We want a desktop SCARA robot arm in the catalogue for technical schools, university labs and small workshops that pick, sort and test small parts. Plan for 1,000 a year. It should carry 1.5 kg, gripper included, at 350 mm or more from the first pivot, and lift it with 5 m/s² of acceleration. The tool needs 220 mm of vertical travel at 800 mm/s, and the two arm joints should do 150°/s and the tool 800°/s. Repeatability should be 0.05 mm. It can be bolted down, on a footprint of at most 200 by 260 mm, under a shelf 800 mm above the bench. One person has to carry it, so 20 kg at most.

Our grippers clamp on a 15 mm h7 shank over 10 mm of height, and take 24 V at 1.5 A. Power comes from an external 48 V, 8 A adapter. Our stop box has two contacts and plugs in; the stop has to be category 1 to IEC 60204-1, and the arm mustn't sink when power goes. Pupils will lean on it and pull at it, so no robot cables hanging outside, and they should see at a glance that it's live. Rooms are 15 to 35 °C. Our service people want to change any electronics board without taking a joint apart.

It'll sell at about €4,900, so aim for €2,200 in parts and labour. We have mills, lathes and an assembly room. Regular suppliers do plastics of all kinds, printed parts, forgings, castings, pressings, sheet work, extrusions, springs, gears, coatings and circuit boards.

The designer's answer:

## What the arm has to carry

Lifting 1.5 kg at 5 m/s² puts 1.5 × (9.81 + 5) = 22 N on the tool. Two links of 200 mm give 400 mm of reach, so the payload loads the shoulder with 22 × 0.4 = 8.8 N m of tilt, besides the arm's own weight. With the elbow bent square, the same load twists the rear link by 22 × 0.2 = 4.4 N m.

## Where the vertical travel goes

| Choice | Taken | Rejected | What settles it |
|---|---|---|---|
| Vertical axis | whole arm rides on a column | sliding spindle at the tip | The spindle needs a splined screw and a second motor out there; each kilogram at the tip adds 0.16 kg m² at the shoulder |
| Lift drive | ball screw, 20 mm lead | toothed belt, 100 mm a turn | The belt needs 138 × 0.1 / 2π = 2.2 N m, so a reducer too; the screw needs 0.49 N m |
| Shoulder, elbow | strain wave, 50:1 | planetary | 5 arcmin of play is 0.58 mm at 400 mm |
| Wrist | 5:1 planetary and belt | third strain wave, 50:1 | 3,000 rpm / 50 is only 360°/s, and it costs more |
| Servo drives | beside each motor | all in the base | Six motor and encoder leads would have to follow the lift |

A 10 mm lead would need 4,800 rpm for 800 mm/s. The 200 W, 0.64 N m motor is rated near 3,000 rpm, which gives 1,000 mm/s at 20 mm.

## Force and torque, axis by axis

The moving weight is about 91 N with payload, or 9.3 kg. At full speed I estimate 2.8 J in the loaded shoulder and 0.6 J in the elbow, so 0.57 and 0.12 kg m². Each must stop from 180°/s in 0.1 s with the other still; if both stop together, the shoulder's peak torque may stretch that a little.

| Axis | Needed | Available |
|---|---|---|
| Lift | 9.3 × 14.8 = 138 N, plus friction and the inertia of screw and rotor | 2π × 0.64 × 0.9 / 0.02 = 181 N rated, 280 N peak |
| Shoulder | 0.57 × 31.4 = 18 N m | motor 32 N m before losses; held to the reducer's 23 N m peak |
| Elbow | 0.12 × 31.4 = 3.8 N m | motor 16 N m before losses; held to 12 N m peak |
| Wrist, 1.5 kg disc 100 mm across | 0.33 N m in 0.1 s | 1.8 N m rated, 3 N m peak |

The wrist's peak pulls 126 N in the belt, of 180 N allowed.

## A column that doesn't twist

Two size 15 rails stand 96 mm apart on a closed, hollow extrusion. Block rows are 86 mm apart, so the payload's 22 N × 0.54 m puts 69 N on each of the four blocks, before the arm's weight. A closed section resists the twist of a sideways arm far better than an open channel. Rail seats, shoulders and the land for the screw's support are milled in one set-up.

Two polyurethane buffers at each end leave 250 mm of free travel.

## Links and joints

The rear link is a milled frame 24 mm deep, with 6 mm walls and a 4 mm floor. A screwed 2 mm plate closes it into a box against the 4.4 N m of twist. I estimate that it adds 0.18 mm of sag at the tool under 22 N.

The shoulder's crossed roller bearing carries the arm. A ball bearing about 40 mm lower steadies the pivot, which has 0.8 mm of axial float there, so the two don't fight. Hardened pins in arc grooves stop the shoulder just past ±90° and the elbow just past ±135°, against polyurethane pads.

## One flat cable, all inside

With drives out on the arm, one flat cable, 15 by 1.5 mm, carries supply, data, stop and tool lines. It rolls at 18 mm radius in a chain inside the column, and passes each reducer as a clock-spring spiral. Hollow reducers would also pass a cable, but would push the motors off axis and add a belt to each joint.

## Stopping without dropping

The controller brakes all axes first. About 0.3 s later, a hardware timer in each channel cuts torque and closes the lift's brake; either channel is enough. The load turns the screw with 91 × 0.02 / 2π = 0.29 N m, and the brake holds 1.3 N m. A button at the back releases it for lifting by hand. In a power cut the button would be dead, so each robot must come with a 24 V battery pack to keep beside it, with a plug for the I/O socket, which feeds the button. The socket has a pin for it, but pack and plug aren't in the model yet. With them, a helper can lift the arm off a caught hand, but must take its weight, up to 91 N, before pressing the button: with the brake open, the arm sinks.

## Making 1,000 a year

| Pieces | Material | Process | What it asks of the shape |
|---|---|---|---|
| Base | A356 | sand cast, milled | 1° draft, 7 mm walls |
| Column spine | 6063-T6 | extruded, milled | constant section, stock on the seats |
| Link frames, carriage, wrist block, shoulder adapter, motor mount and screw support | 6061-T6 | milled | both axes' seats of a link in one set-up, cutter radii in pockets |
| Hubs; elbow adapter | 6061-T6 | turned, drilled | spigots and registers in one chucking |
| Board holders, floor and top plates, link closures | 5052 | laser cut, some bent | 2 mm sheet, mostly |
| Chain post, chain and wrist brackets | DC01 steel | laser cut, bent | one bend each |
| Tool shaft | 303 stainless | turned | seats and thread together |
| Shells, covers, caps, hatch | PC-ABS | moulded | 0.6° draft; 2.5 mm walls on the covers |
| Vents; light guide | ABS; PC | moulded | two-plate moulds |

Die casting the base would buy an expensive tool for one piece a robot; sand casting serves the cost aim better. The covers do repay moulds, and the column shells need no slides.

The front panel is about 560 mm long. Over 20 K it outgrows the aluminium by 560 × 47 × 10⁻⁶ × 20 = 0.5 mm, so it hangs from its head, and its forked foot has 1 mm to slide.

Motors, reducers, rails, screw, gearbox, belt, bearings and connectors are bought. A 50 mm fan blows through the base between two vents. A lit strip round the front of the column's cap shows that the arm is live.

## Building and repairing it

The column is built first with rails, screw and motor. The forearm is fitted out, hung on the rear arm and closed with its lid; the rear arm then goes on the shoulder. The fitted-out base is bolted underneath, and the column shells close last.

The elbow's drive is reached under a snap-on cap, the wrist's behind the forearm's lid, the shoulder's under its cover, and the lift's behind the column's shells and front panel. The shoulder's bracket passes in front of that panel, and its arms stand 54 mm apart, too close for the panel's 69 mm foot. So the panel can't come out while the bracket is on; at best it tips forward, with the column's cap and the shoulder's cover off. The light board lies under the cap, whose screws are hidden by a stick-on disc that has to be replaced. The control board lies on the floor plate, so changing it means unbolting the robot from the bench.

## Check against the brief

- **Reach and travel:** met, 400 mm and 250 mm.
- **Payload at 5 m/s²:** lift force met; stiffness, and the reducers' tilt load with a pupil leaning on the arm, are to be tested.
- **Speeds:** met by ratio and motor rating: 1,000 mm/s, 180°/s and 1,000°/s.
- **Repeatability:** to be tested. Sag changes with payload.
- **Footprint and height:** met, 180 by 230 mm with the sockets and button at the back, and 684 mm. Plugs and their leads need more room behind.
- **Mass:** met on the specified 15.7 kg. My sum of the pieces is nearer 17.5 kg, still under 20; to be weighed.
- **Gripper:** met, but tight: 10.5 mm of full-diameter shank shows below the cover. Its socket is rated 24 V, 2 A.
- **Adapter:** its 8 A, or 384 W, come through a 12 A inlet. The motors total 550 W, so combined moves are to be tested.
- **Stop:** category 1 timing to be tested. Holding without power is met by the brake's rating; how far the arm drops while the brake closes is to be tested. Releasing it without mains stays open until the 24 V battery pack is added to the robot's parts.
- **No outside cables:** met along column and arm. Only the gripper's own lead and those that plug into the base or under the rear arm are outside.
- **Live light:** brightness to be tested.
- **15 to 35 °C:** inside temperatures to be tested.
- **Board changes:** missed for the lift's drive, which sits behind a front panel that the shoulder's bracket holds captive. For the other boards no joint should have to be parted, but this is to be tested for the elbow's drive, which comes out through a tight opening. The control board is awkward.
- **€2,200:** not costed. The belted wrist and the sand-cast base serve it.

## A captive panel

The robot can't be released for production before its front panel is split above the carriage's slots, so that the part before the lift's drive comes off forward with the bracket in place and the lift lowered. That costs a second mould. How the lower strip then hangs has to be worked out: the motor mount has the only seat for a panel's head, and the upper part needs it too. The model that follows still has the panel in one piece.

design.py (build123d, millimetres) builds the pieces and their assembly, and ends with product, the parts list, where each made piece names the folder of its shop programs. Part 1 of 4:

FILE: design.py
"""The origin is on the floor under the column's axis. Column and carriage pieces are drawn about that axis
rear arm pieces about the shoulder's and forearm pieces about the elbow's. Heights are from the floor."""
import math
from dataclasses import dataclass
from functools import cache

from build123d import *


# ---------------------------------------------------------------- axes
SHOULDER_X, LINK = 128.5, 200
ELBOW_X, WRIST_X = SHOULDER_X + LINK, SHOULDER_X + 2 * LINK
LIFT_RANGE, SHOULDER_RANGE, ELBOW_RANGE, WRIST_RANGE = (-3, 247), 90, 135, 360
REAR, FORE = Pos(SHOULDER_X, 0, 0), Pos(ELBOW_X, 0, 0)

# ---------------------------------------------------------------- covers
WALL, DRAFT = 2.5, 0.6
INSIDE_R, BOSS_ROOT_R = WALL / 2, 0.7  # where walls meet inside a cover
SHUT_OFF = 3  # the least lean of an edge at which a mould's halves slide shut
SLOPE = 10  # of the column's top and the towers' roofs
COLUMN_R, PANEL_R, COLUMN_TOP = 75, 72, 648
BACK_SEAM = 0.5  # between the shells
TOP = Pos(0, 0, COLUMN_TOP) * Rot(0, SLOPE, 0)
WINDOW_Y, WINDOW_SILL, WINDOW_CORNER, SHELL_CORNER = 43, 87, 8, 18
SHELL_LINES = ((50, 14, 86, 10), (46, 18, 106, 6))  # x, depth under the top, lower end, corner
LINE_W, LINE_DEEP = 1.2, 0.5
STRIP_Y, PANEL_Y, SLOT_TOP, SLOT_R, FLARE_H, FLARE_LIP = 25, 57, 427, 9, 14, 1.2
PANEL_RIBS, PANEL_RIB_X, PANEL_RIB_Z = (-14, 0, 14), 61, (92, 492)
PANEL_FORK_ANGLE, PANEL_SLIDE = 15, 1  # the front panel hangs on its head screws, and its forked foot has this room to slide as it warms
CAP_R, CAP_LEDGE, CAP_CROWN, CAP_DISH = 73, (66.5, 5), (51.5, 27), (32, 5.5)
CAP_POST_R, CAP_POST_ANGLES, CAP_POST_L, CAP_WELL = 20, (70, 180, 290), 15, 7  # the cap's screws lie in wells in its dish
CAP_DISC = (56, 0.5)  # a stick-on disc is the dish's smooth floor, and covers the wells
LIGHT_Z, LIGHT_H, LIGHT_ARC, LIGHT_END_R, LIGHT_OUTER = 14.5, 3, 140, 1.2, 59.5
LIGHT_PRISM, LIGHT_PRISM_END, LIGHT_FACET = (48, 52), 17, (3, 0.3)  # the guide's inner edge, and x of its ends; its facet: wide, land under it
GROOVES, GROOVE_W, GROOVE_DEEP, ROOF_EDGE = (6.5, 10.5, 14.5), 1.2, 0.6, 1.2
SEAM = GROOVES[-1] - GROOVE_W / 2  # a link's roof is a cap that snaps on; its seam lies in the lowest groove
NECK, NECK_H, NECK_BARB = (WALL + 0.1, WALL + 1.7), 6, (12, 16, 0.7)  # barb: from the crease, long, high
HOOD_X, HOOD_R, HOOD_BACK, HOOD_Z, HOOD_ROOF = 121.5, 50, 68, 135, 296
TRAY_X, TRAY_DEEP, TRAY_CORNER = HOOD_X + 3, 12, 2  # the recess in the shoulder cover's roof; its depth
MARK_Z, MARK_DEEP, MARK_DASH, MARK_PITCH, MARK_ARROW = 153, 0.3, (1.2, 2.6), 4.2, (4, 12, 10)  # the shoulder's zero mark
TOWER_LEAN, TOWER_BLEND, TOWER_LIP = 8, 36, 4
HATCH_X, HATCH_Z, HATCH_W, HATCH_H, HATCH_T = 196, 130.5, 23, 63, 1.5
HATCH_WINDOW, HATCH_WINDOW_Z = (18, 46), 134


@dataclass(frozen=True)
class Link:
    """The outside of an arm: a beam between two radii, with a tower at its far end."""
    root: float
    end: float
    bottom: float
    top: float
    heel: float  # x where the tower's back meets the beam
    crease: float
    roof: float
    opening: float  # radius of the way in from the joint above


REAR_ARM = Link(41, 36, 103, 134, 93, 186, 246, 37.5)
FOREARM = Link(35, 30, 51, 101.5, 86, 180, 222, 31.5)

# ---------------------------------------------------------------- base
FLANGE, FLANGE_X, FLANGE_T, FLANGE_R = (175, 230), 7, 10, 20
BASE, BASE_X, BASE_R, BASE_WALL, BASE_DRAFT, DECK_Z = (159, 200), 1.5, 42, 7, 1, 72
BENCH_HOLES = [(x, s * y) for x, y in ((86, 80), (54, 107), (-57, 107)) for s in (1, -1)]
FOOT_BOSS = (36, 5)  # under the deck, for the ball screw's floating bearing
COLLAR_R, COLLAR_H, COLLAR_ARC, COLLAR_GAP = 64, 12, 150, 70
FLOOR, FLOOR_R, FLOOR_RECESS, SHEET = (153, 206), 42, 2.5, 2
VENT, VENT_Z, VENT_R, VENT_T, VENT_HOLE = (55, 53), 37, 4, 2, 46
VENT_PLAY, GATE_ROOM = 0.2, 0.6  # round a grille; over its top edge, which has the gate's vestige
VENT_SLOT, VENT_SLANT, VENT_PITCH, VENT_ROWS = (19.4, 2.4), 25, (23.2, 5), 8
PEG_D, PEG_OUT, FAN, FAN_T, FAN_PITCH = 3, 3.5, 50, 10, 40  # each grille has two pegs for push-on clips
PORTS, PORTS_R, PORTS_Z, PORTS_WINDOW = (124, 55), 4, 40, (108, 45)
SINK_AT, SINK, SINK_Z, SINK_STOCK = (22, 42), (56, 34), DECK_Z - BASE_WALL - 2, 1.5  # a milled pad under the deck, for the braking resistor


def base_wall(turn, z):
    """A place on the base's drafted outside: z points out, y up. turn: 0 the -y side, 180 the +y side, -90 the back."""
    reach = BASE[turn != -90] / 2 - (z - FLANGE_T) * math.tan(math.radians(BASE_DRAFT))
    return Pos(BASE_X, 0, z) * Rot(0, 0, turn) * Pos(0, -reach, 0) * Rot(90 - BASE_DRAFT, 0, 0)


VENTS = {-1: base_wall(0, VENT_Z), 1: base_wall(180, VENT_Z)}
BACK = base_wall(-90, PORTS_Z)

# ---------------------------------------------------------------- column and lift
WEB_X, WEB_T, LAND_Y, LEG_T, HORN_X = -38, 5, 29.5, 3.4, -21.5  # the spine's section is a closed crescent
SPINE_R, SPINE_BACK, SPINE_WALL, SPINE_BOSS_D = 70, -66, 2.5, 11
HORN_BOLT, BOSS_BOLT, WEB_SCREW_Y = (-15.3, 54), (-56.5, 30), (6.5, 18)
WING_ANGLE, WING_W, SEAT_R = 104, 9, COLUMN_R - WALL - 0.1
SHELL_SCREW_Z, FOOT_ANGLE, FOOT_Z = (226, 370, 514), 70, 78
TOP_PLATE_R, TOP_PLATE_T = 69, 4
RAIL_X, RAIL_Y, RAIL_Z, RAIL, RAIL_PITCH = -9, 48, 77, (12.5, 15, 420), 60  # size 15 profile rail
BLOCK_H, BLOCK_W, BLOCK_L, BLOCK_HOLES, BLOCK_Z = 24, 34, 57, 26, (122, 208)
SCREW_X, SCREW_D, SCREW_LEAD, SCREW_ENDS = -7, 16, 20, (63, 480)
NUT_D, NUT_FLANGE, NUT_PCD, NUT_Z, HOUSING = 28, (48, 40, 10), 38, 120, (52, 40)
SUPPORT_Z, SUPPORT, SUPPORT_LIP, RETAINER_T = 428, (50, 58, 21), 5, 3
COUPLING_Z, COUPLING, MOUNT_Z, MOUNT_T, MOUNT_FRONT = 467, (30, 32), 500, 12, 60
# Two buffers at each end take the loaded lift's 7 J at full speed in 7 mm; blocks, plate and bracket have 11 mm to spare.
BUFFERS, BUFFER_D, BUFFER_H, BUFFER_STUD = [(21, 12), (21, -12)], 16, 25, (5, 7)
RIBBON = (1.5, 15)  # the arm's flat cable
CHAIN_X, CHAIN_W, CHAIN_H, CHAIN_R, CHAIN_PITCH = 42, 21, 12.5, 12 * RIBBON[0], 13
CHAIN_MOVING_Z, CHAIN_FIXED_Z, CHAIN_BEND_Z, CHAIN_LUG = 214, 332, 344, (3.5, 12)
CHAIN_Y, CHAIN_PIN = 2, 4  # the middle of its bend
POST_Y, LUG_Y = (CHAIN_Y + s * (CHAIN_R + CHAIN_H / 2) for s in (-1, 1))
POST_X, POST_TAB, POST_FLANGE, POST_GAP = (31, 53), 13, 12, 2  # the post is an angle, and ends so far short of deck and motor mount
CLEAT, CLEAT_SCREW_Z, CLEAT_SLOT = (18, 24), 17, 3  # wide, high; its slots give so much along the post
DECK_SLOTS, DECK_SLOT_R = ((45.5, -11.5, 30, 23), (-53, 0, 14, 36)), 5  # cable ways: x, y, length, width

# ---------------------------------------------------------------- carriage
PLATE_X, PLATE_T, PLATE_Y, PLATE_Z = RAIL_X + BLOCK_H, 12, 66, (100, 228)
ARM_Y, ARM_T = 34, 14
CROSS_X, CROSS_Z, CROSS_HOLLOW = (69, 86), (120.5, 164), 76
RELIEF = (10, 5)  # beside the arm, the cross wall falls back toward its ends: from this y, by so much
PLATFORM_Z, PLATFORM_T, PLATFORM_Y = 136, 10, 44
SHELF_Z, SHELF_T = 93, 9
HOOD_POST, HOOD_POST_L = (96, 39), 135
HOOD_WAY = (25.5, 42.5, 168)  # cable notch in the cover's back: y from, y to, top
DROP_Y, DROP_W = 31.2, 19  # notch for the flat cable, open to the platform's edge


@dataclass(frozen=True)
class Servo:
    """A servo motor of a standard frame size; its origin is the middle of its mounting face."""
    frame: float
    corner: float
    pcd: float
    screw: float
    pilot: tuple
    shaft: tuple
    flange: float
    length: float
    encoder: tuple
    outlet: float  # how far the two leads' outlets stand out


@dataclass(frozen=True)
class Reducer:
    """A flat strain wave unit with its own crossed roller bearing; its origin is under its flange."""
    outer: float
    height: float
    pcd: float
    pilot: float
    output: float
    output_pcd: float
    output_screw: float
    cup: float
    hub: float
    bore: float
    pin_angle: float  # of the dowel hole on its bolt circle


SERVO_200 = Servo(60, 79, 70, 5, (50, 3), (14, 30), 7, 62, (44, 25), 8)  # 60 mm frame
SERVO_100 = Servo(40, 54, 46, 4, (30, 2.5), (8, 25), 5, 58, (32, 22), 6.5)  # 40 mm frame
SERVO_50 = Servo(40, 54, 46, 4, (30, 2.5), (8, 25), 5, 44, (32, 22), 6.5)
BRAKE_L, OUTLET, SHAFT_FLAT = 28, (12, 14, 12), 0.5  # outlet: wide, high, under the stator's top
SIZE_17 = Reducer(62, 17.5, 56, 48, 38, 28, 4, 43, 24, 14, 45)
SIZE_14 = Reducer(55, 16, 49, 43, 31, 22, 3, 35, 18, 8, 0)
GEARBOX_L, GEARBOX_RATIO, GEARBOX_THREAD = 48, 5, 9  # the wrist's planetary gearbox has its motor's face and shaft
RATIO, PILOT_L, OUTPUT_DROP, SPIGOT_D, SPIGOT_L = 50, 8, 9, 10, 2.5
SHOULDER_Z, ELBOW_Z = PLATFORM_Z + PLATFORM_T, 121  # the reducers' seats
SHOULDER_ADAPTER, ELBOW_ADAPTER, ADAPTER_SPIGOT = (62, 18), (58, 16), 1.5  # across, high
SHOULDER_MOTOR_Z = SHOULDER_Z + SIZE_17.height + SHOULDER_ADAPTER[1]
ELBOW_MOTOR_Z = ELBOW_Z + SIZE_14.height + ELBOW_ADAPTER[1]
# A wave generator is keyed to its motor's shaft, and a screw draws the floor of its bore against the shaft's end.
KEYS = {14: (5, 16, 3, 5), 8: (2, 14, 1.2, 3)}  # by shaft: a DIN 6885 key's width, length and depth in the shaft, and the thread in the shaft's end
KEY_END, END_THREAD_L, WAVE_FLOOR, WAVE_HUB = 3, 12, 2.5, 10
SHOULDER_SHAFT_Z, ELBOW_SHAFT_Z = SHOULDER_MOTOR_Z - SERVO_200.shaft[1], ELBOW_MOTOR_Z - SERVO_100.shaft[1]


@dataclass(frozen=True)
class Seal:
    """An NBR O-ring, and the groove that squeezes it by a fifth to a quarter."""
    bore: float
    cord: float
    wide: float
    deep: float


# Three O-rings close each reducer's grease in: on the hub's spigot, under the adapter and under the motor.
SPIGOT_SEAL, SEALED_SPIGOT_L = Seal(7.5, 1.5, 2, 1.2), 6
SPLINE_SEALS = {joint: Seal(unit.pilot - 2, 1, 1.5, 0.75) for joint, unit in (("Shoulder", SIZE_17), ("Elbow", SIZE_14))}
MOTOR_SEALS = {joint: Seal(servo.pilot[0] + 3, 1.5, 2, 1.15) for joint, servo in (("Shoulder", SERVO_200), ("Elbow", SERVO_100))}

# ---------------------------------------------------------------- rear arm
REAR_INSET, REAR_FLOOR, FRAME_WALL, REAR_TOP, ROOT_Z = 2.8, 4, 6, 127, 116
BOX_X, THROAT, REAR_PLATE_X, REAR_PLATE_SCREWS_X = (42, 130), (163, 21), (36, 146), range(41, 127, 17)  # a closed box
REAR_SCREW_X, REAR_SCREW_Z = (56, 175.5), 110
HUB_D, JOURNAL_D, PIVOT_TOP, PIVOT_FLOAT, PIVOT_RELIEF = 37, 17, 101.5, 0.8, 22
SHOULDER_LOOP_R, LOOP_EXIT = 34.5, (17, -17, 2.5)  # room for the cable's spiral; its groove: from x, at y, deep
ELBOW_WINDOW, CABLE_WAY = (164, 11, 24), RIBBON[1] + 2  # x, long, wide: it passes a bus plug
ELBOW_THROAT, ELBOW_HEAD_Z, ELBOW_HEAD_D = 38, 111, 6.5  # the bore under the elbow's pilot, and the counterbores round it
BUTTON_X, SOCKET_X = 82, 125


@dataclass(frozen=True)
class Stop:
    """A hardened pin in an arc groove, with a polyurethane pad at each end."""
    radius: float
    pin: float
    length: float
    out: float
    pad: float
    limit: float

    def pads(self, back=0.0):
        """Angles of the pads' middles, or of points so far before them."""
        angle = self.limit + STOP_OVER + math.degrees(2 * math.asin(((self.pin + self.pad) / 2 - back) / (2 * self.radius)))
        return angle, -angle


# At full speed the loaded shoulder brings 2.8 J and the elbow 0.6 J; each pad takes that in under 5 degrees.
SHOULDER_STOP, ELBOW_STOP = Stop(33, 10, 16, 6, 12, SHOULDER_RANGE), Stop(30.3, 5, 20, 9.5, 8, ELBOW_RANGE)
PAD_H, PAD_ROOM, GROOVE_PLAY, STOP_OVER = 6, 1, 0.6, 0.5

# ---------------------------------------------------------------- forearm
FORE_INSET, FORE_Z, FORE_FLOOR, FORE_WALL_END = 3.05, 78, 6, 172
FORE_SEAT, FORE_TOP = FORE_Z + FORE_FLOOR, FOREARM.top - WALL
FORE_CHAMFER = 1  # clears the cover's inside radius
FORE_SCREW_X, FORE_SCREW_Z = (46, 122), 93
ELBOW_HUB_D, LID_Z, LID_POSTS = 29, 53, [(x, s * y) for x, y in ((-12, 22), (148.5, 21)) for s in (1, -1)]
ELBOW_LOOP_R, FORE_CROSS_X = 28, (26.4, 36)  # room for the cable's spiral, and the cross wall with the stop pin
FORE_WINDOWS = ((-20.5, 10.5, 22), (116, 20, 38))  # cable ways in the floor: x, long, wide
TOOL_D, TOOL_Z = 15, 40  # h7, for a clamp collar
TOOL_TOP, COLLAR, WRIST_BEARING_Z = 133, (20, 6), (82, 110)
WRIST_BLOCK, WRIST_BLOCK_TOP, WRIST_LIP = (25, 19.5, 20), 122, 27  # radius, half width, back
WRIST_THROAT = 25  # the block's bore between the bearings
PRELOAD, PRELOAD_H = (24, 32, 0.4, 3), 2  # the wave spring: bore, outside, thick, waves; its working height
BELT_PITCH, BELT_L, BELT_W, BELT_Z, TEETH = 3, 210, 9, 58, (18, 50)  # GT3: the wrist's peak pulls 126 N of the 180 N that it bears
BELT_CORD, BELT_BACK, BELT_TOOTH = 0.38, 1.27, (0.85, 1.14)  # pitch line and back over the teeth's root; a tooth's radius and height
WRIST_MOTOR_X, PULLEY_Z, PULLEY_SCREW_Z, TENSION = LINK - 51.7, 56.5, 72, 3
BRACKET_X, BRACKET_Z, WRIST_SOCKET_Z, INDEX_AT = (183, 209), (96, 163), 143, (LINK + 3.5, -3)
SENSOR_GAP = 0.6  # set by the sensor's thread

# ---------------------------------------------------------------- boards
BOARD_T = 1.6
CONTROL, CONTROL_X, CONTROL_Z, CONTROL_HOLES = (108, 150), 14, 10.5, [(x, y) for x in (-49, 49) for y in (-70, 0, 70)]
# Each drive stands beside its motor; its y runs from the bus plugs to the motor's plugs.
DRIVE, DRIVE_HOLES, DRIVE_STANDOFF, DRIVE_POST_L = (56, 96), [(x, y) for x in (-22, 22) for y in (-27, 24)], 6, 15
LIFT_DRIVE_Z, SHOULDER_DRIVE, ELBOW_DRIVE, WRIST_DRIVE_X = 580, (78.6, 238), (REAR_PLATE_X[1], 193), 77  # x of a holder's back, z
LIGHT_BOARD, LIGHT_BOARD_Z, LIGHT_HOLES = (24, 53, 138), 10, [(32, -20), (32, 20)]
RESISTOR, RESISTOR_HOLES = (14, 49, 14.5), [(-10.7, 19.8), (10.7, -19.8)]
CELL, HOLDER, HOLDER_FLANGE, CELL_CAP = (14.5, 50.5), (18, 57), (22, 4), (16, 5)  # across, long; the holder's and the cap's are threads
GROMMET_HOLE, GROMMET_BORE, GROMMET_LIP = 16, 11, 1
CONTROL_AT, LIGHT_AT = Pos(CONTROL_X, 0, CONTROL_Z), TOP * Pos(0, 0, LIGHT_BOARD_Z)
LIFT_DRIVE_AT = Plane((MOUNT_FRONT + SHEET - DRIVE_STANDOFF, 0, LIFT_DRIVE_Z), x_dir=(0, -1, 0), z_dir=(-1, 0, 0)).location
SHOULDER_DRIVE_AT, ELBOW_DRIVE_AT = (Plane((x + DRIVE_STANDOFF, 0, z), x_dir=(0, 1, 0), z_dir=(1, 0, 0)).location for x, z in (SHOULDER_DRIVE, ELBOW_DRIVE))
WRIST_DRIVE_AT = Pos(WRIST_DRIVE_X, 0, FORE_Z - DRIVE_POST_L - BOARD_T) * Rot(0, 0, -90)
DRIVES_AT = [LIFT_DRIVE_AT, SHOULDER_DRIVE_AT, REAR * ELBOW_DRIVE_AT, FORE * WRIST_DRIVE_AT]
# Keyed headers with their plugs: series, pins, amperes, and length, width and height as mated.
# No two on the control board are alike, and no header of the cell's series there carries 24 V.
PLUGS = {"Inlet plug": ("Mini-Fit", 4, 9, (9.6, 9.6, 19)), "Switch plug": ("Mini-Fit", 2, 13, (5.4, 9.6, 19)), "Resistor plug": ("VH", 2, 10, (7.9, 8.5, 16.5)),
         "Lift plug": ("Micro-Fit", 10, 8.5, (18.7, 7.4, 17)), "Arm plug": ("Micro-Fit", 12, 8.5, (21.7, 7.4, 17)), "Release plug": ("Micro-Fit", 4, 8.5, (9.7, 7.4, 17)),
         "Stop plug": ("XH", 4, 3, (12.4, 5.8, 10)), "Signal plug": ("XH", 15, 3, (39.9, 5.8, 10)), "Fan plug": ("XH", 2, 3, (7.4, 5.8, 10)), "Lamp plug": ("XH", 3, 3, (9.9, 5.8, 10)),
         "Network plug": ("PH", 5, 2, (11.9, 4.5, 8)), "USB plug": ("PH", 4, 2, (9.9, 4.5, 8)), "Serial plug": ("PH", 3, 2, (7.9, 4.5, 8)), "Cell plug": ("PH", 2, 2, (5.9, 4.5, 8)),
         "Bus plug": ("Micro-Fit angled", 12, 8.5, (21.7, 19.4, 7.4)), "Motor plug": ("Mini-Fit", 6, 9, (13.8, 9.6, 19)), "Encoder plug": ("PH", 5, 2, (11.9, 4.5, 8)),
         "Tool plug": ("PH", 6, 2, (13.9, 4.5, 8)), "Input plug": ("PH", 3, 2, (7.9, 4.5, 8)), "Brake plug": ("PH", 2, 2, (5.9, 4.5, 8)),
         "Light plug": ("XH angled", 2, 3, (7.4, 11, 6))}
PLUG_HOLES = {"Bus plug": (3, 10.7, 4.4), "Resistor plug": (1.7, 3.96, 0.5)}  # large pegs and pins: hole, spacing, behind the plug's middle
# reference: plug, x and y on the board
CONTROL_PLUGS = {"J1": ("Inlet plug", -37, 63), "J2": ("Switch plug", -39, 44), "J3": ("Resistor plug", -45, 24), "J4": ("Lift plug", 3, 24), "J5": ("Arm plug", 28, 21),
                 "J6": ("Stop plug", -44, -9), "J7": ("Network plug", -44, -46), "J8": ("USB plug", -44, -36), "J9": ("Serial plug", -44, 11), "J10": ("Signal plug", -17.5, 9),
                 "J11": ("Fan plug", -14, -70), "J12": ("Lamp plug", -44, -20), "J13": ("Cell plug", 47, 12), "J14": ("Release plug", 7, 69)}
DRIVE_PLUGS = {"J1": ("Bus plug", -13, -47.8), "J2": ("Bus plug", 13, -47.8), "J3": ("Motor plug", -10, 40),
               "J4": ("Encoder plug", 10, 44.5), "J5": ("Tool plug", 10, 38.3), "J6": ("Input plug", 12, 32.1), "J7": ("Brake plug", 20.2, 44.5)}
LIGHT_PLUGS = {"J1": ("Light plug", 30, 0)}
# on the port plate: x across and y up, as seen from behind
INLET_AT, SWITCH_AT, CELL_AT, RELEASE_AT, STOP_AT = (-42.5, 11), (-18.5, 11), (6.5, 11), (-44, -13), (-22, -13)
SWITCH_HOLE, EAR_PITCH = (19.2, 12.9), 25
EARED = {"USB socket": (37, 0, 14, 8), "Network socket": (3, -13, 16, 14)}
DSUBS = {"Serial socket": (37, 15.5), "I/O socket": (37, -15.5)}  # one over the other, with room for hoods 34 x 16
DSUB_SHELL, DSUB_FLANGE, DSUB_OPENING, DSUB_SIDES = (16.3, 7.9, 6), (30.8, 12.5), (19.8, 11), 10  # IEC 60807, shell size E
SCREWLOCK, LOCK_THREAD, LOCK_HOLE = (4.75, DSUB_SHELL[2] - SHEET, 6), (2.84, 0.635), 3.1  # across flats, high, stud; 4-40 UNC
BEARINGS = {"6000": (10, 26, 8), "7001": (12, 28, 8), "6802": (15, 24, 5), "6002": (15, 32, 9)}  # bore, outside, width
STANDOFF_D = 4.2  # the hole for M3 clinch standoffs and nuts

# ================================================================ screws, pins and their holes
PITCH = {3: 0.5, 4: 0.7, 5: 0.8, 6: 1}
CLEARANCE = {3: 3.4, 4: 4.5, 5: 5.5, 6: 6.6}
COUNTERBORE = {3: 6, 4: 8, 5: 9.5, 6: 11}
PRESS, SLIP, PILOT_PLAY, LEAD_IN = -0.02, 0.02, 0.03, 0.4
BEARING_GRIP, CLAMP_GAP = 0.01, 0.2  # a k6 journal; what a cap stands clear, so that its screws clamp the outer rings
SLIDING_FIT, DIAMOND_LAND = 0.01, 0.8  # what a g6 journal or pin is under size; the width of a diamond pin's two lands
X, Y, Z = Vector(1, 0, 0), Vector(0, 1, 0), Vector(0, 0, 1)
DOWN_FROM, UP_FROM = (Align.CENTER, Align.CENTER, Align.MAX), (Align.CENTER, Align.CENTER, Align.MIN)


def facing(way, points):
    """Places whose z points that way."""
    return [Plane(tuple(p), z_dir=way).location for p in points]


def polar(radius, angle, x=0.0):
    return x + radius * math.cos(math.radians(angle)), radius * math.sin(math.radians(angle))


def circle(pcd, count, z, x=0.0, start=None):
    """Points on a bolt circle; without start they straddle the x axis."""
    first = 180 / count if start is None else start
    return [(*polar(pcd / 2, first + 360 * k / count, x), z) for k in range(count)]


def both_sides(*points):
    return [(x, s * y, z) for x, y, z in points for s in (1, -1)]


def radial(radius, *rows):
    """Places on the column's round, mirrored: rows are (angle, z)."""
    return [Plane((*polar(radius, s * a), z), z_dir=(*polar(1, s * a), 0)).location for a, z in rows for s in (1, -1)]


def flanks(link, inset, xs, z):
    """Places on both sides of a link's frame."""
    taper = (link.root - link.end) / LINK
    out = math.sqrt(1 - taper**2)
    return [Plane((x, s * (link.root - inset - x * taper) / out, z), z_dir=(taper, s * out, 0)).location for x in xs for s in (1, -1)]


def bore(spots, d, low, high):
    """Cuts a hole at each place, between two heights along its z."""
    with Locations(*[s * Pos(0, 0, low) for s in spots]):
        Cylinder(d / 2, high - low, align=UP_FROM, mode=Mode.SUBTRACT)


def lead_in(spots, d, size=LEAD_IN):
    """Chamfers the mouths of bores that open along each place's z."""
    with Locations(*[s * Pos(0, 0, -size) for s in spots]):
        Cone(d / 2, d / 2 + size, size, align=UP_FROM, mode=Mode.SUBTRACT)


def tapped(spots, d, deep, through=False):
    """A thread, with the tap drill's hole three pitches deeper where it is blind."""
    bore(spots, d, -deep, 0.2)
    if not through:
        bore(spots, d - PITCH[d], -deep - 3 * PITCH[d], 0)


def thread(male, d, start, end, pitch=None):
    return {"male": male, "d": d, "pitch": pitch or PITCH[d], "from": list(start), "to": list(end)}


def socket(across, deep, z):
    with BuildSketch(Plane.XY.offset(z)) as key:
        RegularPolygon(across / 2, 6, major_radius=False)
    return extrude(key.sketch, amount=-deep, mode=Mode.SUBTRACT)


@cache
def make_screw(kind, d, length):
    """A standard screw; the face under its head is at z = 0, or its top if it is countersunk or a set screw."""
    with BuildPart() as screw:
        Cylinder(d / 2, length, align=DOWN_FROM)
        chamfer(screw.edges().sort_by(Axis.Z)[0], 0.12 * d)
        key = {3: 2, 4: 2.5}.get(d)
        if kind == "ISO4762":
            Cylinder({3: 5.5, 4: 7, 5: 8.5, 6: 10}[d] / 2, d, align=UP_FROM)
            chamfer(screw.edges().sort_by(Axis.Z)[-1], d / 12)
            socket({3: 2.5, 4: 3, 5: 4, 6: 5}[d], 0.55 * d, d)
        elif kind == "ISO10642":
            Cone(d / 2, 1.12 * d, 0.62 * d, align=DOWN_FROM)
            socket(key, 0.44 * d, 0)
        elif kind == "ISO4026":
            socket(d / 2, 0.5 * d, 0)
        else:
            high = 0.55 * d
            Cylinder(0.95 * d, high, align=UP_FROM)
            fillet(screw.edges().sort_by(Axis.Z)[-1], 0.45 * d)
            socket(key, 0.35 * d, high)
    return screw.part


SCREWS = []


@dataclass
class Screws:
    """A set of like screws. Each spot lies on the tapped face, with its z toward the head; grip is from there to the head."""
    name: str
    body: str
    spots: list
    d: float
    length: float
    grip: float
    kind: str = "ISO4762"
    frame: Location = None

    def __post_init__(self):
        SCREWS.append(self)
        self.copies = [f"{self.name}-{k + 1}" for k in range(len(self.spots))]
        self.heads = [(self.frame or Location()) * s * Pos(0, 0, self.grip) for s in self.spots]
        self.size = f"{self.kind} M{self.d}x{self.length}"

    def placed(self):
        return [head * make_screw(self.kind, self.d, self.length) for head in self.heads]

    def clear(self, recess=0.0, within=Location()):
        """Cuts the clearance holes, with a counterbore that deep, or a countersink."""
        spots = [within.inverse() * s for s in self.spots]
        bore(spots, CLEARANCE[self.d], -0.3, self.grip + 0.3)
        if recess:
            bore(spots, COUNTERBORE[self.d], self.grip, self.grip + recess)
        if self.kind == "ISO10642":
            with Locations(*[s * Pos(0, 0, self.grip + 0.5) for s in spots]):
                Cone(self.d / 2, 1.12 * self.d + 0.5, 0.62 * self.d + 0.5, align=DOWN_FROM, mode=Mode.SUBTRACT)

    def tap(self, through=0.0, within=Location()):
        """Cuts the tapped holes: through a wall that thick, or blind and two pitches past the tip."""
        deep = through + 0.2 if through else math.ceil(2 * (self.length - self.grip + 2 * PITCH[self.d])) / 2
        tapped([within.inverse() * s for s in self.spots], self.d, deep, bool(through))

    def steps(self, deep=0):
        """The steps that put them in, one for each direction; deep is the length of a way that leads to them."""
        ways = {}
        for copy, head in zip(self.copies, self.heads):
            ways.setdefault(tuple(round(v, 5) for v in head.z_axis.direction), []).append(copy)
        return [{"put": copies, "from": list(way), "travel": self.length + deep + 2} for way, copies in ways.items()]


DOWELS = []


@dataclass
class Dowels:
    """A set of like dowels. Each spot lies in the joint face, with its z away from the piece that they are pressed into."""
    name: str
    body: str
    holder: str
    spots: list
    d: float
    length: float
    frame: Location = None

    def __post_init__(self):
        DOWELS.append(self)
        self.copies = [f"{self.name}-{k + 1}" for k in range(len(self.spots))]

    def pin(self):
        return make_dowel(self.d, self.length)

    def bought(self):
        return {"bought": f"ISO2338 {self.d}x{self.length}"}

    def placed(self):
        return [(self.frame or Location()) * s * Pos(0, 0, -self.length / 2) * self.pin() for s in self.spots]

    def press(self, through=0.0):
        bore(self.spots, self.d + PRESS, -(through or self.length / 2), 0)

    def slip(self, through=0.0):
        bore(self.spots, self.d + SLIP, 0, through or self.length / 2 + 1)

    def step(self):
        return {"put": self.copies, "from": [round(v, 5) for v in self.spots[0].z_axis.direction], "travel": self.length}


class DiamondPins(Dowels):
    """They clock what a spigot centres. Each is pressed in with its relief along its spot's x, toward the spigot, so that their distance may stray by 0.07."""

    def pin(self):
        return make_diamond_pin(self.d, self.length)

    def bought(self):
        return {"bought": f"diamond locating pin {self.d} x {self.length}, hardened, shank m6, head g6", "grams": 0.4, "finish": "steel", "material": "steel"}


def on_pin(unit, x, z):
    """The place of the dowel hole in a reducer's flange."""
    return [(*polar(unit.pcd / 2, unit.pin_angle, x), z)]


def over_pin(unit, x, seat):
    """The same hole from above, where the motor's adapter lies on the reducer; x points away from the axis."""
    return [Plane(p, x_dir=(*polar(1, unit.pin_angle), 0), z_dir=-Z).location for p in on_pin(unit, x, seat + unit.height)]


PLATE_FRONT, WEB_BACK, SUPPORT_TOP, MOTOR_Z = PLATE_X + PLATE_T, WEB_X - WEB_T, SUPPORT_Z + SUPPORT[2], MOUNT_Z + MOUNT_T
UNDER_TOP, FLIP = TOP * Pos(0, 0, -TOP_PLATE_T), Rot(180, 0, 0)
RAIL_HOLES = [RAIL_PITCH * (k + 0.5) for k in range(RAIL[2] // RAIL_PITCH)]
BLOCK_GRID = [(y * BLOCK_HOLES / 2, z * BLOCK_HOLES / 2) for y in (1, -1) for z in (1, -1)]
NUT_HOLES = [polar(NUT_PCD / 2, a) for a in (45, 90, 135, -45, -90, -135)]
LUG_X, CLEAT_X = (CHAIN_X - 5, CHAIN_X + 5), [POST_X[0] + CLEAT[0] * k / 4 for k in (1, 3)]
POST_HOLES, CLEAT_FLIP = [(x, POST_Y - 11.5) for x in CLEAT_X], Pos(sum(CLEAT_X), 0, DECK_Z + MOUNT_Z) * Rot(0, 180, 0)
FAN_CORNERS = [(s * FAN_PITCH / 2, s * FAN_PITCH / 2) for s in (1, -1)]
VENT_PEGS = {side: [(-side * x, y) for x, y in FAN_CORNERS] for side in VENTS}
CLIP_DEPTH = {-1: BASE_WALL + FAN_T, 1: BASE_WALL}  # the right grille's pegs carry the fan too
SHOULDER_OUTPUT_Z, ELBOW_OUTPUT_Z, MOUNT_MIDDLE = SHOULDER_Z - OUTPUT_DROP, ELBOW_Z - OUTPUT_DROP, MOUNT_Z + MOUNT_T / 2

# base
PORT_SCREWS = Screws("Port plate screw", "frame", [BACK * Pos(x, y, -SHEET) for x in (-58, 58) for y in (-20, 20)], 3, 6, SHEET, "ISO7380")
EAR_SCREWS = Screws("Socket screw", "frame", [BACK * Pos(x + s * EAR_PITCH / 2, y, -SHEET) for x, y, *_ in EARED.values() for s in (1, -1)], 3, 6, SHEET, "ISO7380")
FLOOR_SCREWS = Screws("Floor screw", "frame", facing(-Z, both_sides(*[(BASE_X + x, 97, FLOOR_RECESS + SHEET) for x in (-33, 33)])), 3, 6, SHEET, "ISO7380")
CONTROL_SCREWS = Screws("Control board screw", "frame", [CONTROL_AT * Pos(*p) for p in CONTROL_HOLES], 3, 6, BOARD_T, "ISO7380")
SPINE_SCREWS = Screws("Spine bolt", "frame", facing(-Z, both_sides((*HORN_BOLT, DECK_Z), (*BOSS_BOLT, DECK_Z))), 6, 20, 5)
SPINE_PINS = Dowels("Spine dowel", "frame", "Base", facing(Z, both_sides((HORN_BOLT[0], 44, DECK_Z))), 4, 12)
POST_FOOT_SCREWS = Screws("Post foot screw", "frame", facing(-Z, [(*p, DECK_Z) for p in POST_HOLES]), 3, 8, 5)
RESISTOR_AT = Pos(*SINK_AT, SINK_Z) * Rot(0, 0, 90) * FLIP
RESISTOR_SCREWS = Screws("Resistor screw", "frame", [RESISTOR_AT * Pos(*p) for p in RESISTOR_HOLES], 3, 8, 2, "ISO7380")
# column
RAIL_SCREWS = Screws("Rail screw", "frame", facing(X, both_sides(*[(RAIL_X, RAIL_Y, RAIL_Z + z) for z in RAIL_HOLES])), 4, 14, 7.2)
SUPPORT_SCREWS = Screws("Support screw", "frame", facing(-X, both_sides(*[(WEB_X, y, SUPPORT_Z + 12) for y in WEB_SCREW_Y])), 5, 14, WEB_T)
SUPPORT_PINS = Dowels("Support dowel", "frame", "Screw support", facing(-X, both_sides((WEB_X, 24, SUPPORT_Z + 5))), 4, 10)
RETAINER_SCREWS = Screws("Retainer screw", "frame", facing(Z, circle(40, 4, SUPPORT_TOP, SCREW_X)), 3, 8, RETAINER_T)
MOUNT_SCREWS = Screws("Motor mount screw", "frame", facing(-X, both_sides(*[(WEB_X, y, MOUNT_Z + 5) for y in WEB_SCREW_Y])), 5, 12, WEB_T)
MOUNT_PINS = Dowels("Mount dowel", "frame", "Motor mount", facing(-X, both_sides((RAIL_X, RAIL_Y, MOUNT_MIDDLE))), 6, 16)
LIFT_MOTOR_SCREWS = Screws("Lift motor screw", "frame", facing(Z, circle(SERVO_200.pcd, 4, MOTOR_Z, SCREW_X)), 5, 16, SERVO_200.flange)
POST_HEAD_SCREWS = Screws("Post head screw", "frame", facing(Z, [(*p, MOUNT_Z) for p in POST_HOLES]), 3, 16, MOUNT_T)
UPPER_CLEAT_SCREWS, LOWER_CLEAT_SCREWS = (Screws(f"{end} cleat screw", "frame", facing(-Y, [(x, POST_Y - SHEET, z) for x in CLEAT_X]), 3, 5, SHEET, "ISO7380")
                                          for end, z in (("Upper", MOUNT_Z - CLEAT_SCREW_Z), ("Lower", DECK_Z + CLEAT_SCREW_Z)))
FIXED_END_SCREWS = Screws("Fixed end screw", "frame", facing(-Y, [(x, POST_Y, CHAIN_FIXED_Z - 6) for x in LUG_X]), 3, 6, SHEET, "ISO10642")
LIFT_HOLDER_SCREWS = Screws("Lift holder screw", "frame", facing(X, both_sides((MOUNT_FRONT, 24, MOUNT_MIDDLE))), 3, 8, SHEET, "ISO7380")
LIFT_DRIVE_SCREWS = Screws("Lift drive screw", "frame", [LIFT_DRIVE_AT * Pos(*p) for p in DRIVE_HOLES], 3, 6, BOARD_T, "ISO7380")
TOP_SCREWS = Screws("Top plate screw", "frame", [UNDER_TOP * Pos(*p) for p in both_sides((HORN_BOLT[0] + 1.3, HORN_BOLT[1], 0), (BOSS_BOLT[0] + 1, BOSS_BOLT[1], 0))], 3, 10, TOP_PLATE_T, "ISO7380")
CAP_POSTS = [polar(CAP_POST_R, a) for a in CAP_POST_ANGLES]
CAP_SCREWS = Screws("Cap screw", "frame", [TOP * Pos(*p, CAP_POST_L) for p in CAP_POSTS], 3, 8, WALL, "ISO7380")
LIGHT_SCREWS = Screws("Light board screw", "frame", [LIGHT_AT * Pos(*p) for p in LIGHT_HOLES], 3, 6, BOARD_T, "ISO7380")
SUNK, PANEL_SEAT_R = WALL - 0.05, PANEL_R - WALL - 0.1
PANEL_HEAD_SCREWS = Screws("Panel head screw", "frame", radial(PANEL_SEAT_R, (45, MOUNT_MIDDLE)), 3, 8, SUNK, "ISO10642")
PANEL_FOOT_SCREWS = Screws("Panel foot screw", "frame", radial(PANEL_SEAT_R, (PANEL_FORK_ANGLE, FOOT_Z)), 3, 8, SUNK, "ISO10642")
SHELL_SCREWS = Screws("Shell screw", "frame", radial(SEAT_R, *[(WING_ANGLE, z) for z in (FOOT_Z, *SHELL_SCREW_Z)]), 3, 8, SUNK, "ISO10642")
SHELL_FOOT_SCREWS = Screws("Shell foot screw", "frame", radial(SEAT_R, (FOOT_ANGLE, FOOT_Z)), 3, 8, SUNK, "ISO10642")
# carriage
BLOCK_SCREWS = Screws("Block screw", "carriage", facing(X, both_sides(*[(PLATE_X, RAIL_Y + y, at + z) for at in BLOCK_Z for y, z in BLOCK_GRID])), 4, 12, 7)
NUT_SCREWS = Screws("Nut screw", "carriage", facing(-Z, [(SCREW_X + x, y, NUT_Z) for x, y in NUT_HOLES]), 5, 20, NUT_FLANGE[2])
HOUSING_SCREWS = Screws("Nut housing screw", "carriage", facing(X, both_sides(*[(PLATE_X, 20.5, NUT_Z + z) for z in (19, 33)])), 5, 14, 6)
BRACKET_SCREWS = Screws("Bracket bolt", "carriage", facing(X, both_sides((PLATE_FRONT, ARM_Y, 127), (PLATE_FRONT, ARM_Y, 155))), 5, 60, 49)
BRACKET_PINS = Dowels("Bracket dowel", "carriage", "Carriage plate", facing(X, both_sides((PLATE_FRONT, ARM_Y, 145))), 4, 12)
LUG_SCREWS = Screws("Chain bracket screw", "carriage", facing(X, [(PLATE_FRONT, LUG_Y + 10, BLOCK_Z[1] + z) for z in (-5, 5)]), 3, 8, SHEET)
MOVING_END_SCREWS = Screws("Moving end screw", "carriage", facing(Y, [(x, LUG_Y, CHAIN_MOVING_Z - 6) for x in LUG_X]), 3, 5, SHEET, "ISO7380")
SHOULDER_SCREWS = Screws("Shoulder reducer screw", "carriage", facing(-Z, circle(SIZE_17.pcd, 8, SHOULDER_Z + SIZE_17.height, SHOULDER_X)), 3, 30, SIZE_17.height + 6.5)
SHOULDER_MOTOR_SCREWS = Screws("Shoulder motor screw", "carriage", facing(Z, circle(SERVO_200.pcd, 4, SHOULDER_MOTOR_Z, SHOULDER_X)), 5, 16, SERVO_200.flange)
SHOULDER_SEAT_PIN = Dowels("Shoulder seat dowel", "carriage", "Shoulder bracket", facing(Z, on_pin(SIZE_17, SHOULDER_X, SHOULDER_Z)), 3, 8)
SHOULDER_ADAPTER_PIN = DiamondPins("Shoulder adapter dowel", "carriage", "Shoulder adapter", over_pin(SIZE_17, SHOULDER_X, SHOULDER_Z), 3, 8)
SHOULDER_HOLDER_SCREWS = Screws("Shoulder holder screw", "carriage", facing(-Y, [(111, -SHOULDER_ADAPTER[0] / 2, SHOULDER_MOTOR_Z - z) for z in (4, 12.5)]), 3, 8, SHEET, "ISO7380")
SHOULDER_DRIVE_SCREWS = Screws("Shoulder drive screw", "carriage", [SHOULDER_DRIVE_AT * Pos(*p) for p in DRIVE_HOLES], 3, 6, BOARD_T, "ISO7380")
HOOD_SCREWS = Screws("Shoulder cover screw", "carriage", facing(-Z, both_sides((*HOOD_POST, SHOULDER_Z))), 3, 12, 6.5)
SHELF_SCREWS = Screws("Shelf screw", "carriage", facing(-Z, both_sides((75.5, 43, CROSS_Z[0]))), 5, 30, 21)
SHELF_PINS = Dowels("Shelf dowel", "carriage", "Shoulder bracket", facing(-Z, both_sides((79, 22, CROSS_Z[0]))), 4, 10)
# rear arm
HUB_SCREWS = Screws("Shoulder hub screw", "rear arm", facing(-Z, circle(SIZE_17.output_pcd, 6, SHOULDER_OUTPUT_Z)), 4, 35, 29, frame=REAR)
SHOULDER_OUTPUT_PIN, SHOULDER_FRAME_PIN = (Dowels(f"Shoulder {name} dowel", "rear arm", "Shoulder hub", facing(way, [(SIZE_17.output_pcd / 2, 0, z)]), SIZE_17.output_screw, 10, REAR)
                                           for name, way, z in (("output", Z, SHOULDER_OUTPUT_Z), ("frame", -Z, ROOT_Z)))
REAR_PLATE_SCREWS = Screws("Rear arm plate screw", "rear arm", facing(Z, [s.position for s in flanks(REAR_ARM, REAR_INSET + FRAME_WALL / 2 + 0.2, REAR_PLATE_SCREWS_X, REAR_TOP)]), 3, 8, SHEET, "ISO7380", REAR)
ELBOW_HOLDER_SCREWS = Screws("Elbow holder screw", "rear arm", facing(Z, both_sides((ELBOW_DRIVE[0] - 8, 25.5, REAR_TOP))), 3, 10, 2 * SHEET, frame=REAR)
ELBOW_DRIVE_SCREWS = Screws("Elbow drive screw", "rear arm", [ELBOW_DRIVE_AT * Pos(*p) for p in DRIVE_HOLES], 3, 6, BOARD_T, "ISO7380", REAR)

ELBOW_SEAT_PIN = Dowels("Elbow seat dowel", "rear arm", "Rear arm frame", facing(Z, on_pin(SIZE_14, LINK, ELBOW_Z)), 3, 8, REAR)
ELBOW_ADAPTER_PIN = DiamondPins("Elbow adapter dowel", "rear arm", "Elbow adapter", over_pin(SIZE_14, 0, ELBOW_Z), 3, 8, FORE)
ELBOW_SCREWS = Screws("Elbow reducer screw", "rear arm", facing(-Z, circle(SIZE_14.pcd, 8, ELBOW_Z + SIZE_14.height, LINK)), 3, 35, ELBOW_Z + SIZE_14.height - ELBOW_HEAD_Z, frame=REAR)
ELBOW_MOTOR_SCREWS = Screws("Elbow motor screw", "rear arm", facing(Z, circle(SERVO_100.pcd, 4, ELBOW_MOTOR_Z, LINK)), 4, 12, SERVO_100.flange, frame=REAR)
REAR_COVER_SCREWS = Screws("Rear arm cover screw", "rear arm", flanks(REAR_ARM, REAR_INSET, REAR_SCREW_X, REAR_SCREW_Z), 3, 8, 2.6, "ISO10642", REAR)
# forearm
ELBOW_HUB_SCREWS = Screws("Elbow hub screw", "forearm", facing(-Z, circle(SIZE_14.output_pcd, 6, ELBOW_OUTPUT_Z)), 3, 40, ELBOW_OUTPUT_Z - FORE_Z, frame=FORE)
ELBOW_OUTPUT_PIN, ELBOW_FRAME_PIN = (Dowels(f"Elbow {name} dowel", "forearm", "Elbow hub", facing(way, [(SIZE_14.output_pcd / 2, 0, z)]), SIZE_14.output_screw, 8, FORE)
                                     for name, way, z in (("output", Z, ELBOW_OUTPUT_Z), ("frame", -Z, FORE_SEAT)))
WRIST_SCREWS = Screws("Wrist block screw", "forearm", facing(Z, both_sides((LINK - 15.5, 14, FORE_SEAT), (LINK + 15.5, 14, FORE_SEAT))), 3, 40, 34.5, frame=FORE)
GEARBOX_SCREWS = Screws("Gearbox screw", "forearm", facing(-Z, circle(SERVO_50.pcd, 4, FORE_SEAT, WRIST_MOTOR_X)), 4, 14, FORE_FLOOR + 0.8, frame=FORE)
WRIST_MOTOR_SCREWS = Screws("Wrist motor screw", "forearm", facing(Z, circle(SERVO_50.pcd, 4, FORE_SEAT + GEARBOX_L, WRIST_MOTOR_X)), 4, 12, SERVO_50.flange, frame=FORE)
WRIST_DRIVE_SCREWS = Screws("Wrist drive screw", "forearm", [WRIST_DRIVE_AT * Pos(*p, BOARD_T) * FLIP for p in DRIVE_HOLES], 3, 6, BOARD_T, "ISO7380", FORE)
DRIVE_POSTS = [(s.position.X, s.position.Y) for s in WRIST_DRIVE_SCREWS.spots]
SENSOR_BRACKET_SCREWS = Screws("Wrist bracket screw", "forearm", facing(-Y, [(x, -WRIST_BLOCK[1], BRACKET_Z[0] + 7) for x in (LINK - 6, LINK + 6)]), 3, 6, SHEET, "ISO7380", FORE)
FORE_COVER_SCREWS = Screws("Forearm cover screw", "forearm", flanks(FOREARM, FORE_INSET, FORE_SCREW_X, FORE_SCREW_Z), 3, 8, 2.5, "ISO10642", FORE)
LID_SCREWS = Screws("Lid screw", "forearm", facing(-Z, [(*p, LID_Z + SHEET) for p in LID_POSTS]), 3, 6, SHEET, "ISO7380", FORE)
# Screws whose heads bear on plastic have a nylon patch and go in dry, at 0.15 N m: threadlocker would craze the covers.
# The moving links' other screws and the set screws go in with threadlocker. Set screws bear on flats, and the spot is the tip.
SHOULDER_END_SCREW = Screws("Shoulder generator screw", "shoulder rotor", facing(-Z, [(SHOULDER_X, 0, SHOULDER_SHAFT_Z)]), KEYS[SIZE_17.bore][3], 12, WAVE_FLOOR)
ELBOW_END_SCREW = Screws("Elbow generator screw", "elbow rotor", facing(-Z, [(ELBOW_X, 0, ELBOW_SHAFT_Z)]), KEYS[SIZE_14.bore][3], 12, WAVE_FLOOR)
PINION_SET = Screws("Motor pulley set screw", "wrist pinion", facing(-Y, [(WRIST_MOTOR_X, SHAFT_FLAT - SERVO_50.shaft[0] / 2, PULLEY_SCREW_Z)]), 3, 5, 5, "ISO4026", FORE)
PULLEY_SET = Screws("Wrist pulley set screw", "tool", facing(-Y, [(LINK, SHAFT_FLAT - TOOL_D / 2, PULLEY_SCREW_Z)]), 4, 6, 6, "ISO4026", FORE)


# ================================================================ outer forms
def tan(degrees):
    return math.tan(math.radians(degrees))


def beam_outline(root, end):
    """Two circles a link apart, and their tangents."""
    turn = math.degrees(math.acos((root - end) / LINK))
    a, b = Vector(root, 0).rotate(Axis.Z, turn), Vector(LINK, 0) + Vector(end, 0).rotate(Axis.Z, turn)
    with BuildSketch() as outline:
        with BuildLine():
            ThreePointArc(a, (-root, 0), (a.X, -a.Y))
            Line((a.X, -a.Y), (b.X, -b.Y))
            ThreePointArc((b.X, -b.Y), (LINK + end, 0), b)
            Line(b, a)
        make_face()
    return outline.sketch


def under_roof(crease, roof, depth=0.0):
    """All that lies depth or more under a roof that is level up to its crease and falls from there."""
    z = roof - depth
    with BuildPart() as room:
        with BuildSketch(Plane.XZ):
            Polygon((-100, 0), (crease + 100, 0), (crease + 100, z - 100 * tan(SLOPE)), (crease, z), (-100, z), align=None)
        extrude(amount=100, both=True)
    return room.part


def behind_tower(link, inset):
    """The air over the beam: it leaves the tower a lip, a blend and a leaning, round back."""
    taper, lean = (link.root - link.end) / LINK, math.radians(TOWER_LEAN)
    rise = 32  # from the lip to the blend's centre
    centre_x, centre_z = link.heel - math.sqrt(TOWER_BLEND**2 - rise**2), link.top + TOWER_LIP + rise
    radius = TOWER_BLEND + inset
    start = math.acos((link.heel + inset - centre_x) / radius)
    blend = [(centre_x + radius * math.cos(a), centre_z - radius * math.sin(a)) for a in (start + (lean - start) * k / 6 for k in range(7))]
    foot, head = (blend[0][0] - 0.2, link.top - inset), (blend[-1][0] + (link.roof + 5 - blend[-1][1]) * tan(TOWER_LEAN), link.roof + 5)

    def level(x, z):
        r = (link.root - inset - x * taper - (z - link.bottom) * tan(DRAFT)) / (1 + taper) + 0.12
        with BuildSketch(Plane.XY.offset(z)) as air:
            with BuildLine():
                ThreePointArc((x + r, r), (x, 0), (x + r, -r))
                Polyline((x + r, -r), (x + r, -60), (-60, -60), (-60, 60), (x + r, 60), (x + r, r))
            make_face()
        return air.sketch

    return [loft([level(*p) for p in run], mode=Mode.PRIVATE) for run in ((foot, blend[0]), blend, (blend[-1], head))]


@cache
def link_form(link, inset=0.0):
    """A link's solid outside, or what lies inset within it; the room inside runs out below."""
    with BuildPart() as form:
        narrow = lambda z: inset + (z - link.bottom) * tan(DRAFT)
        loft([Pos(0, 0, z) * beam_outline(link.root - narrow(z), link.end - narrow(z)) for z in (link.bottom - inset, link.roof + 2)], ruled=True)
        add(under_roof(link.crease, link.roof, inset), mode=Mode.INTERSECT)
        add(behind_tower(link, inset), mode=Mode.SUBTRACT)
    return form.part


def roof_edges(form, crease, roof):
    """The rim of a tower's roof."""
    roofs = [f for f in form.faces().filter_by(GeomType.PLANE) if f.normal_at().Z > 0.9 and f.center().Z > roof - 12]
    return [e for f in roofs for e in f.edges() if abs(e.center().X - crease) > 0.01]


@cache
def link_room(link):
    """A link's inside, with a radius where its walls meet the roof and the beam's top."""
    with BuildPart() as room:
        add(link_form(link, WALL))
        ceiling = near(room.edges(), lambda e: abs(e.center().Z - link.top + WALL) < 0.01 and (e.geom_type == GeomType.LINE or e.center().X < 0))
        fillet(roof_edges(room, link.crease, link.roof) + ceiling, INSIDE_R)
    return room.part


def hood_outline(inset):
    """The shoulder cover's plan: round in front, hollow behind to clear the column."""
    with BuildSketch() as outline:
        with Locations((HOOD_X, 0)):
            Circle(HOOD_R - inset)
            Rectangle(HOOD_X - HOOD_BACK - inset, 2 * (HOOD_R - inset), align=(Align.MAX, Align.CENTER))
        Circle(PANEL_R + 2 + inset, mode=Mode.SUBTRACT)
    return outline.sketch


@cache
def hood_form(inset=0.0):
    with BuildPart() as form:
        loft([Pos(0, 0, z) * hood_outline(inset + (z - HOOD_Z) * tan(DRAFT)) for z in (HOOD_Z - inset, HOOD_ROOF + 2)], ruled=True)
        add(under_roof(HOOD_X, HOOD_ROOF, inset), mode=Mode.INTERSECT)
    return form.part


def roof_band(crease, roof, upper, lower):
    """The layer between two depths under a roof."""
    return under_roof(crease, roof, upper) - under_roof(crease, roof, lower)


def grooved(form, core, crease, roof):
    """A tower with its roof's edge rounded and three grooves under it, down to core."""
    grooves = [roof_band(crease, roof, depth - GROOVE_W / 2, depth + GROOVE_W / 2) - core for depth in GROOVES]
    with BuildPart() as tower:
        add(form)
        fillet(roof_edges(tower, crease, roof), ROOF_EDGE)
        add(grooves, mode=Mode.SUBTRACT)
    return tower.part


@cache
def link_skin(link):
    return grooved(link_form(link), link_form(link, GROOVE_DEEP), link.crease, link.roof)


def hood_plain_back():
    """The grooves stop where the cover faces the column."""
    return Pos(0, 0, HOOD_ROOF) * Box(2 * (PANEL_R + 5), 2 * (HOOD_R - 4), 80, mode=Mode.PRIVATE)


@cache
def hood_skin():
    return grooved(hood_form(), hood_form(GROOVE_DEEP) + hood_plain_back(), HOOD_X, HOOD_ROOF)


def hood_tray(grow=0.0):
    """The recess in the sloping part of the shoulder cover's roof, or all that lies within grow of it."""
    rim = HOOD_R - WALL - (HOOD_ROOF - HOOD_Z) * tan(DRAFT)
    with BuildPart() as tray:
        for z in (HOOD_ROOF - TRAY_DEEP - grow, HOOD_ROOF + 3):
            wider = grow + (z - HOOD_ROOF) * tan(DRAFT)
            with BuildSketch(Plane((HOOD_X, 0, z))) as plan:
                Circle(rim + wider)
                between_x(TRAY_X - HOOD_X - wider, HOOD_R)
                fillet(plan.vertices().group_by(Axis.X)[0], TRAY_CORNER + wider)
        loft(ruled=True)
        fillet(tray.edges().group_by(Axis.Z)[0], INSIDE_R + grow)
    return tray.part


def hood_room():
    """The shoulder cover's inside: high between its straight sides, and low under the recess."""
    step_x, high, low = HOOD_X - 0.3, HOOD_ROOF - WALL, HOOD_ROOF - TRAY_DEEP - WALL
    with BuildPart() as room:
        for z in (HOOD_Z - WALL, high):
            with BuildSketch(Plane.XY.offset(z)) as plan:
                add(hood_outline(WALL + (z - HOOD_Z) * tan(DRAFT)))
                fillet(near(plan.vertices().group_by(Axis.X)[0], lambda v: abs(v.Y) > PLATFORM_Y), INSIDE_R)
        loft(ruled=True)
        with BuildSketch(Plane.XZ) as step:
            Polygon((step_x, high), (step_x + (high - low) * tan(DRAFT), low), (ELBOW_X, low), (ELBOW_X, high), align=None)
            fillet(step.vertices().group_by(Axis.Y)[0].sort_by(Axis.X)[0], INSIDE_R + WALL)
        extrude(amount=HOOD_R, both=True, mode=Mode.SUBTRACT)
        blend = near(room.edges().filter_by(Axis.Y), lambda e: e.center().Z < high - 1)
        fillet(near(room.edges(), lambda e: e.bounding_box().min.Z > low - 0.01 and e not in blend), INSIDE_R)
    return room.part


def shell_line(x, under_top, foot, corner):
    """One of the lines on a column shell, seen from the side. The outer one runs back along the foot too."""
    closed = foot < WINDOW_SILL
    with BuildSketch(Plane.XZ) as band:
        for grow, mode in ((LINE_W / 2, Mode.ADD), (-LINE_W / 2, Mode.SUBTRACT)):
            top, low = COLUMN_TOP - under_top + grow, foot - grow if closed else foot
            with BuildSketch(mode=mode) as area:
                Polygon((-90, low), (x + grow, low), (x + grow, top - (x + grow) * tan(SLOPE)), (-90, top + 90 * tan(SLOPE)), align=None)
                fillet([v for v in area.vertices() if v.X > 0 and (closed or v.Y > SLOT_TOP)], corner + grow)
    return band.sketch


def shell_lines():
    with BuildPart() as lines:
        for line in SHELL_LINES:
            extrude(shell_line(*line), amount=COLUMN_R + 5, dir=(0, 1, 0))
        Cylinder(COLUMN_R - LINE_DEEP, 1500, mode=Mode.SUBTRACT)
    return lines.part


def shell_window():
    """The opening in the column's front, seen from there; it widens at the top."""
    corner_z = COLUMN_TOP - (math.sqrt(COLUMN_R**2 - WINDOW_Y**2) - SHELL_CORNER) * tan(SLOPE)
    with BuildSketch(Plane.YZ) as window:
        Polygon((-1, WINDOW_SILL - 0.1), (WINDOW_Y, WINDOW_SILL + 0.4), (WINDOW_Y, corner_z - 3), (WINDOW_Y + 40, corner_z + 10), (-1, corner_z + 30), align=None)
        fillet(window.vertices().sort_by(Axis.Y)[:2].sort_by(Axis.X)[-1], WINDOW_CORNER)
        fillet([v for v in window.vertices() if abs(v.X - WINDOW_Y) < 0.01 and v.Y > SLOT_TOP], SHELL_CORNER + 6)
    return window.sketch


@cache
def shell_blank():
    """The +y half of the column's white skin, without holes."""
    with BuildPart() as shell:
        with BuildSketch(Plane.XY.offset(DECK_Z)):
            Circle(COLUMN_R)
            Circle(COLUMN_R - WALL, mode=Mode.SUBTRACT)
            split(bisect_by=Plane.ZX.offset(BACK_SEAM / 2))
        extrude(amount=COLUMN_TOP)
        # the rims lean by the draft
        split(bisect_by=Plane(TOP * Rot(-DRAFT, 0, 0)), keep=Keep.BOTTOM)
        split(bisect_by=Plane(Pos(0, 0, DECK_Z) * Rot(DRAFT, 0, 0)), keep=Keep.TOP)
        extrude(shell_window(), amount=COLUMN_R + 1, dir=X, mode=Mode.SUBTRACT)
        add(shell_lines(), mode=Mode.SUBTRACT)
    return shell.part


def panel_forks():
    """Countersunk slots, open at the panel's foot. Their screws are backed off a quarter turn from the seat, and a nylon patch holds them."""
    d = PANEL_FOOT_SCREWS.d
    with BuildPart() as forks:
        for spot in PANEL_FOOT_SCREWS.spots:
            seat = Plane(spot.position, x_dir=-Z, z_dir=spot.z_axis.direction)
            for start, width, lean in ((0, CLEARANCE[d], PANEL_FORK_ANGLE + SHUT_OFF), (SUNK - 0.62 * d, d, 45)):
                with BuildSketch(seat.offset(start)):
                    with Locations((COLLAR_H / 2 - PANEL_SLIDE, 0)):
                        SlotCenterToCenter(COLLAR_H, width)
                extrude(amount=WALL + 0.5 - start, taper=-lean)
    return forks.part


@cache
def panel_blank():
    """The black front of the column: wide above, a strip between the carriage's slots below."""
    foot, sill = DECK_Z + PANEL_SLIDE, WINDOW_SILL + 0.4 + PANEL_SLIDE
    with BuildPart() as panel:
        with BuildSketch(Plane.XZ):
            with BuildLine():
                Polyline((COLUMN_R - 0.3, sill + 0.6), (COLUMN_R - 0.3, sill), (PANEL_R, sill), (PANEL_R, foot), (PANEL_R - WALL, foot),
                         (PANEL_R - WALL, COLUMN_TOP), (PANEL_R, COLUMN_TOP), (PANEL_R, sill + FLARE_H))
                TangentArc((PANEL_R, sill + FLARE_H), (COLUMN_R - 0.3, sill + 0.6), tangent=(0, -1))
            make_face()
        revolve(axis=Axis.Z)
        with BuildSketch(Plane.YZ) as front:
            foot_y = STRIP_Y + SLOT_R + 0.5
            half = [(foot_y, foot), (foot_y, sill + FLARE_LIP), (STRIP_Y, sill + FLARE_LIP), (STRIP_Y, SLOT_TOP), (PANEL_Y, SLOT_TOP), (PANEL_Y, COLUMN_TOP)]
            Polygon(*half, *[(-y, z) for y, z in reversed(half)], align=None)
            fillet([v for v in front.vertices() if abs(abs(v.X) - STRIP_Y) < 0.01], SLOT_R)
        extrude(amount=COLUMN_R, mode=Mode.INTERSECT)
        split(bisect_by=Plane(TOP), keep=Keep.BOTTOM)
        for y in PANEL_RIBS:
            for x, less in ((math.sqrt((PANEL_R - WALL + 0.5) ** 2 - y**2), 0), (PANEL_RIB_X, 0.3)):
                with BuildSketch(Plane.YZ.offset(x)):
                    with Locations((y, sum(PANEL_RIB_Z) / 2)):
                        Rectangle(0.6 * WALL - less, PANEL_RIB_Z[1] - PANEL_RIB_Z[0] - less)
            loft(ruled=True)
        add(panel_forks(), mode=Mode.SUBTRACT)
    return panel.part
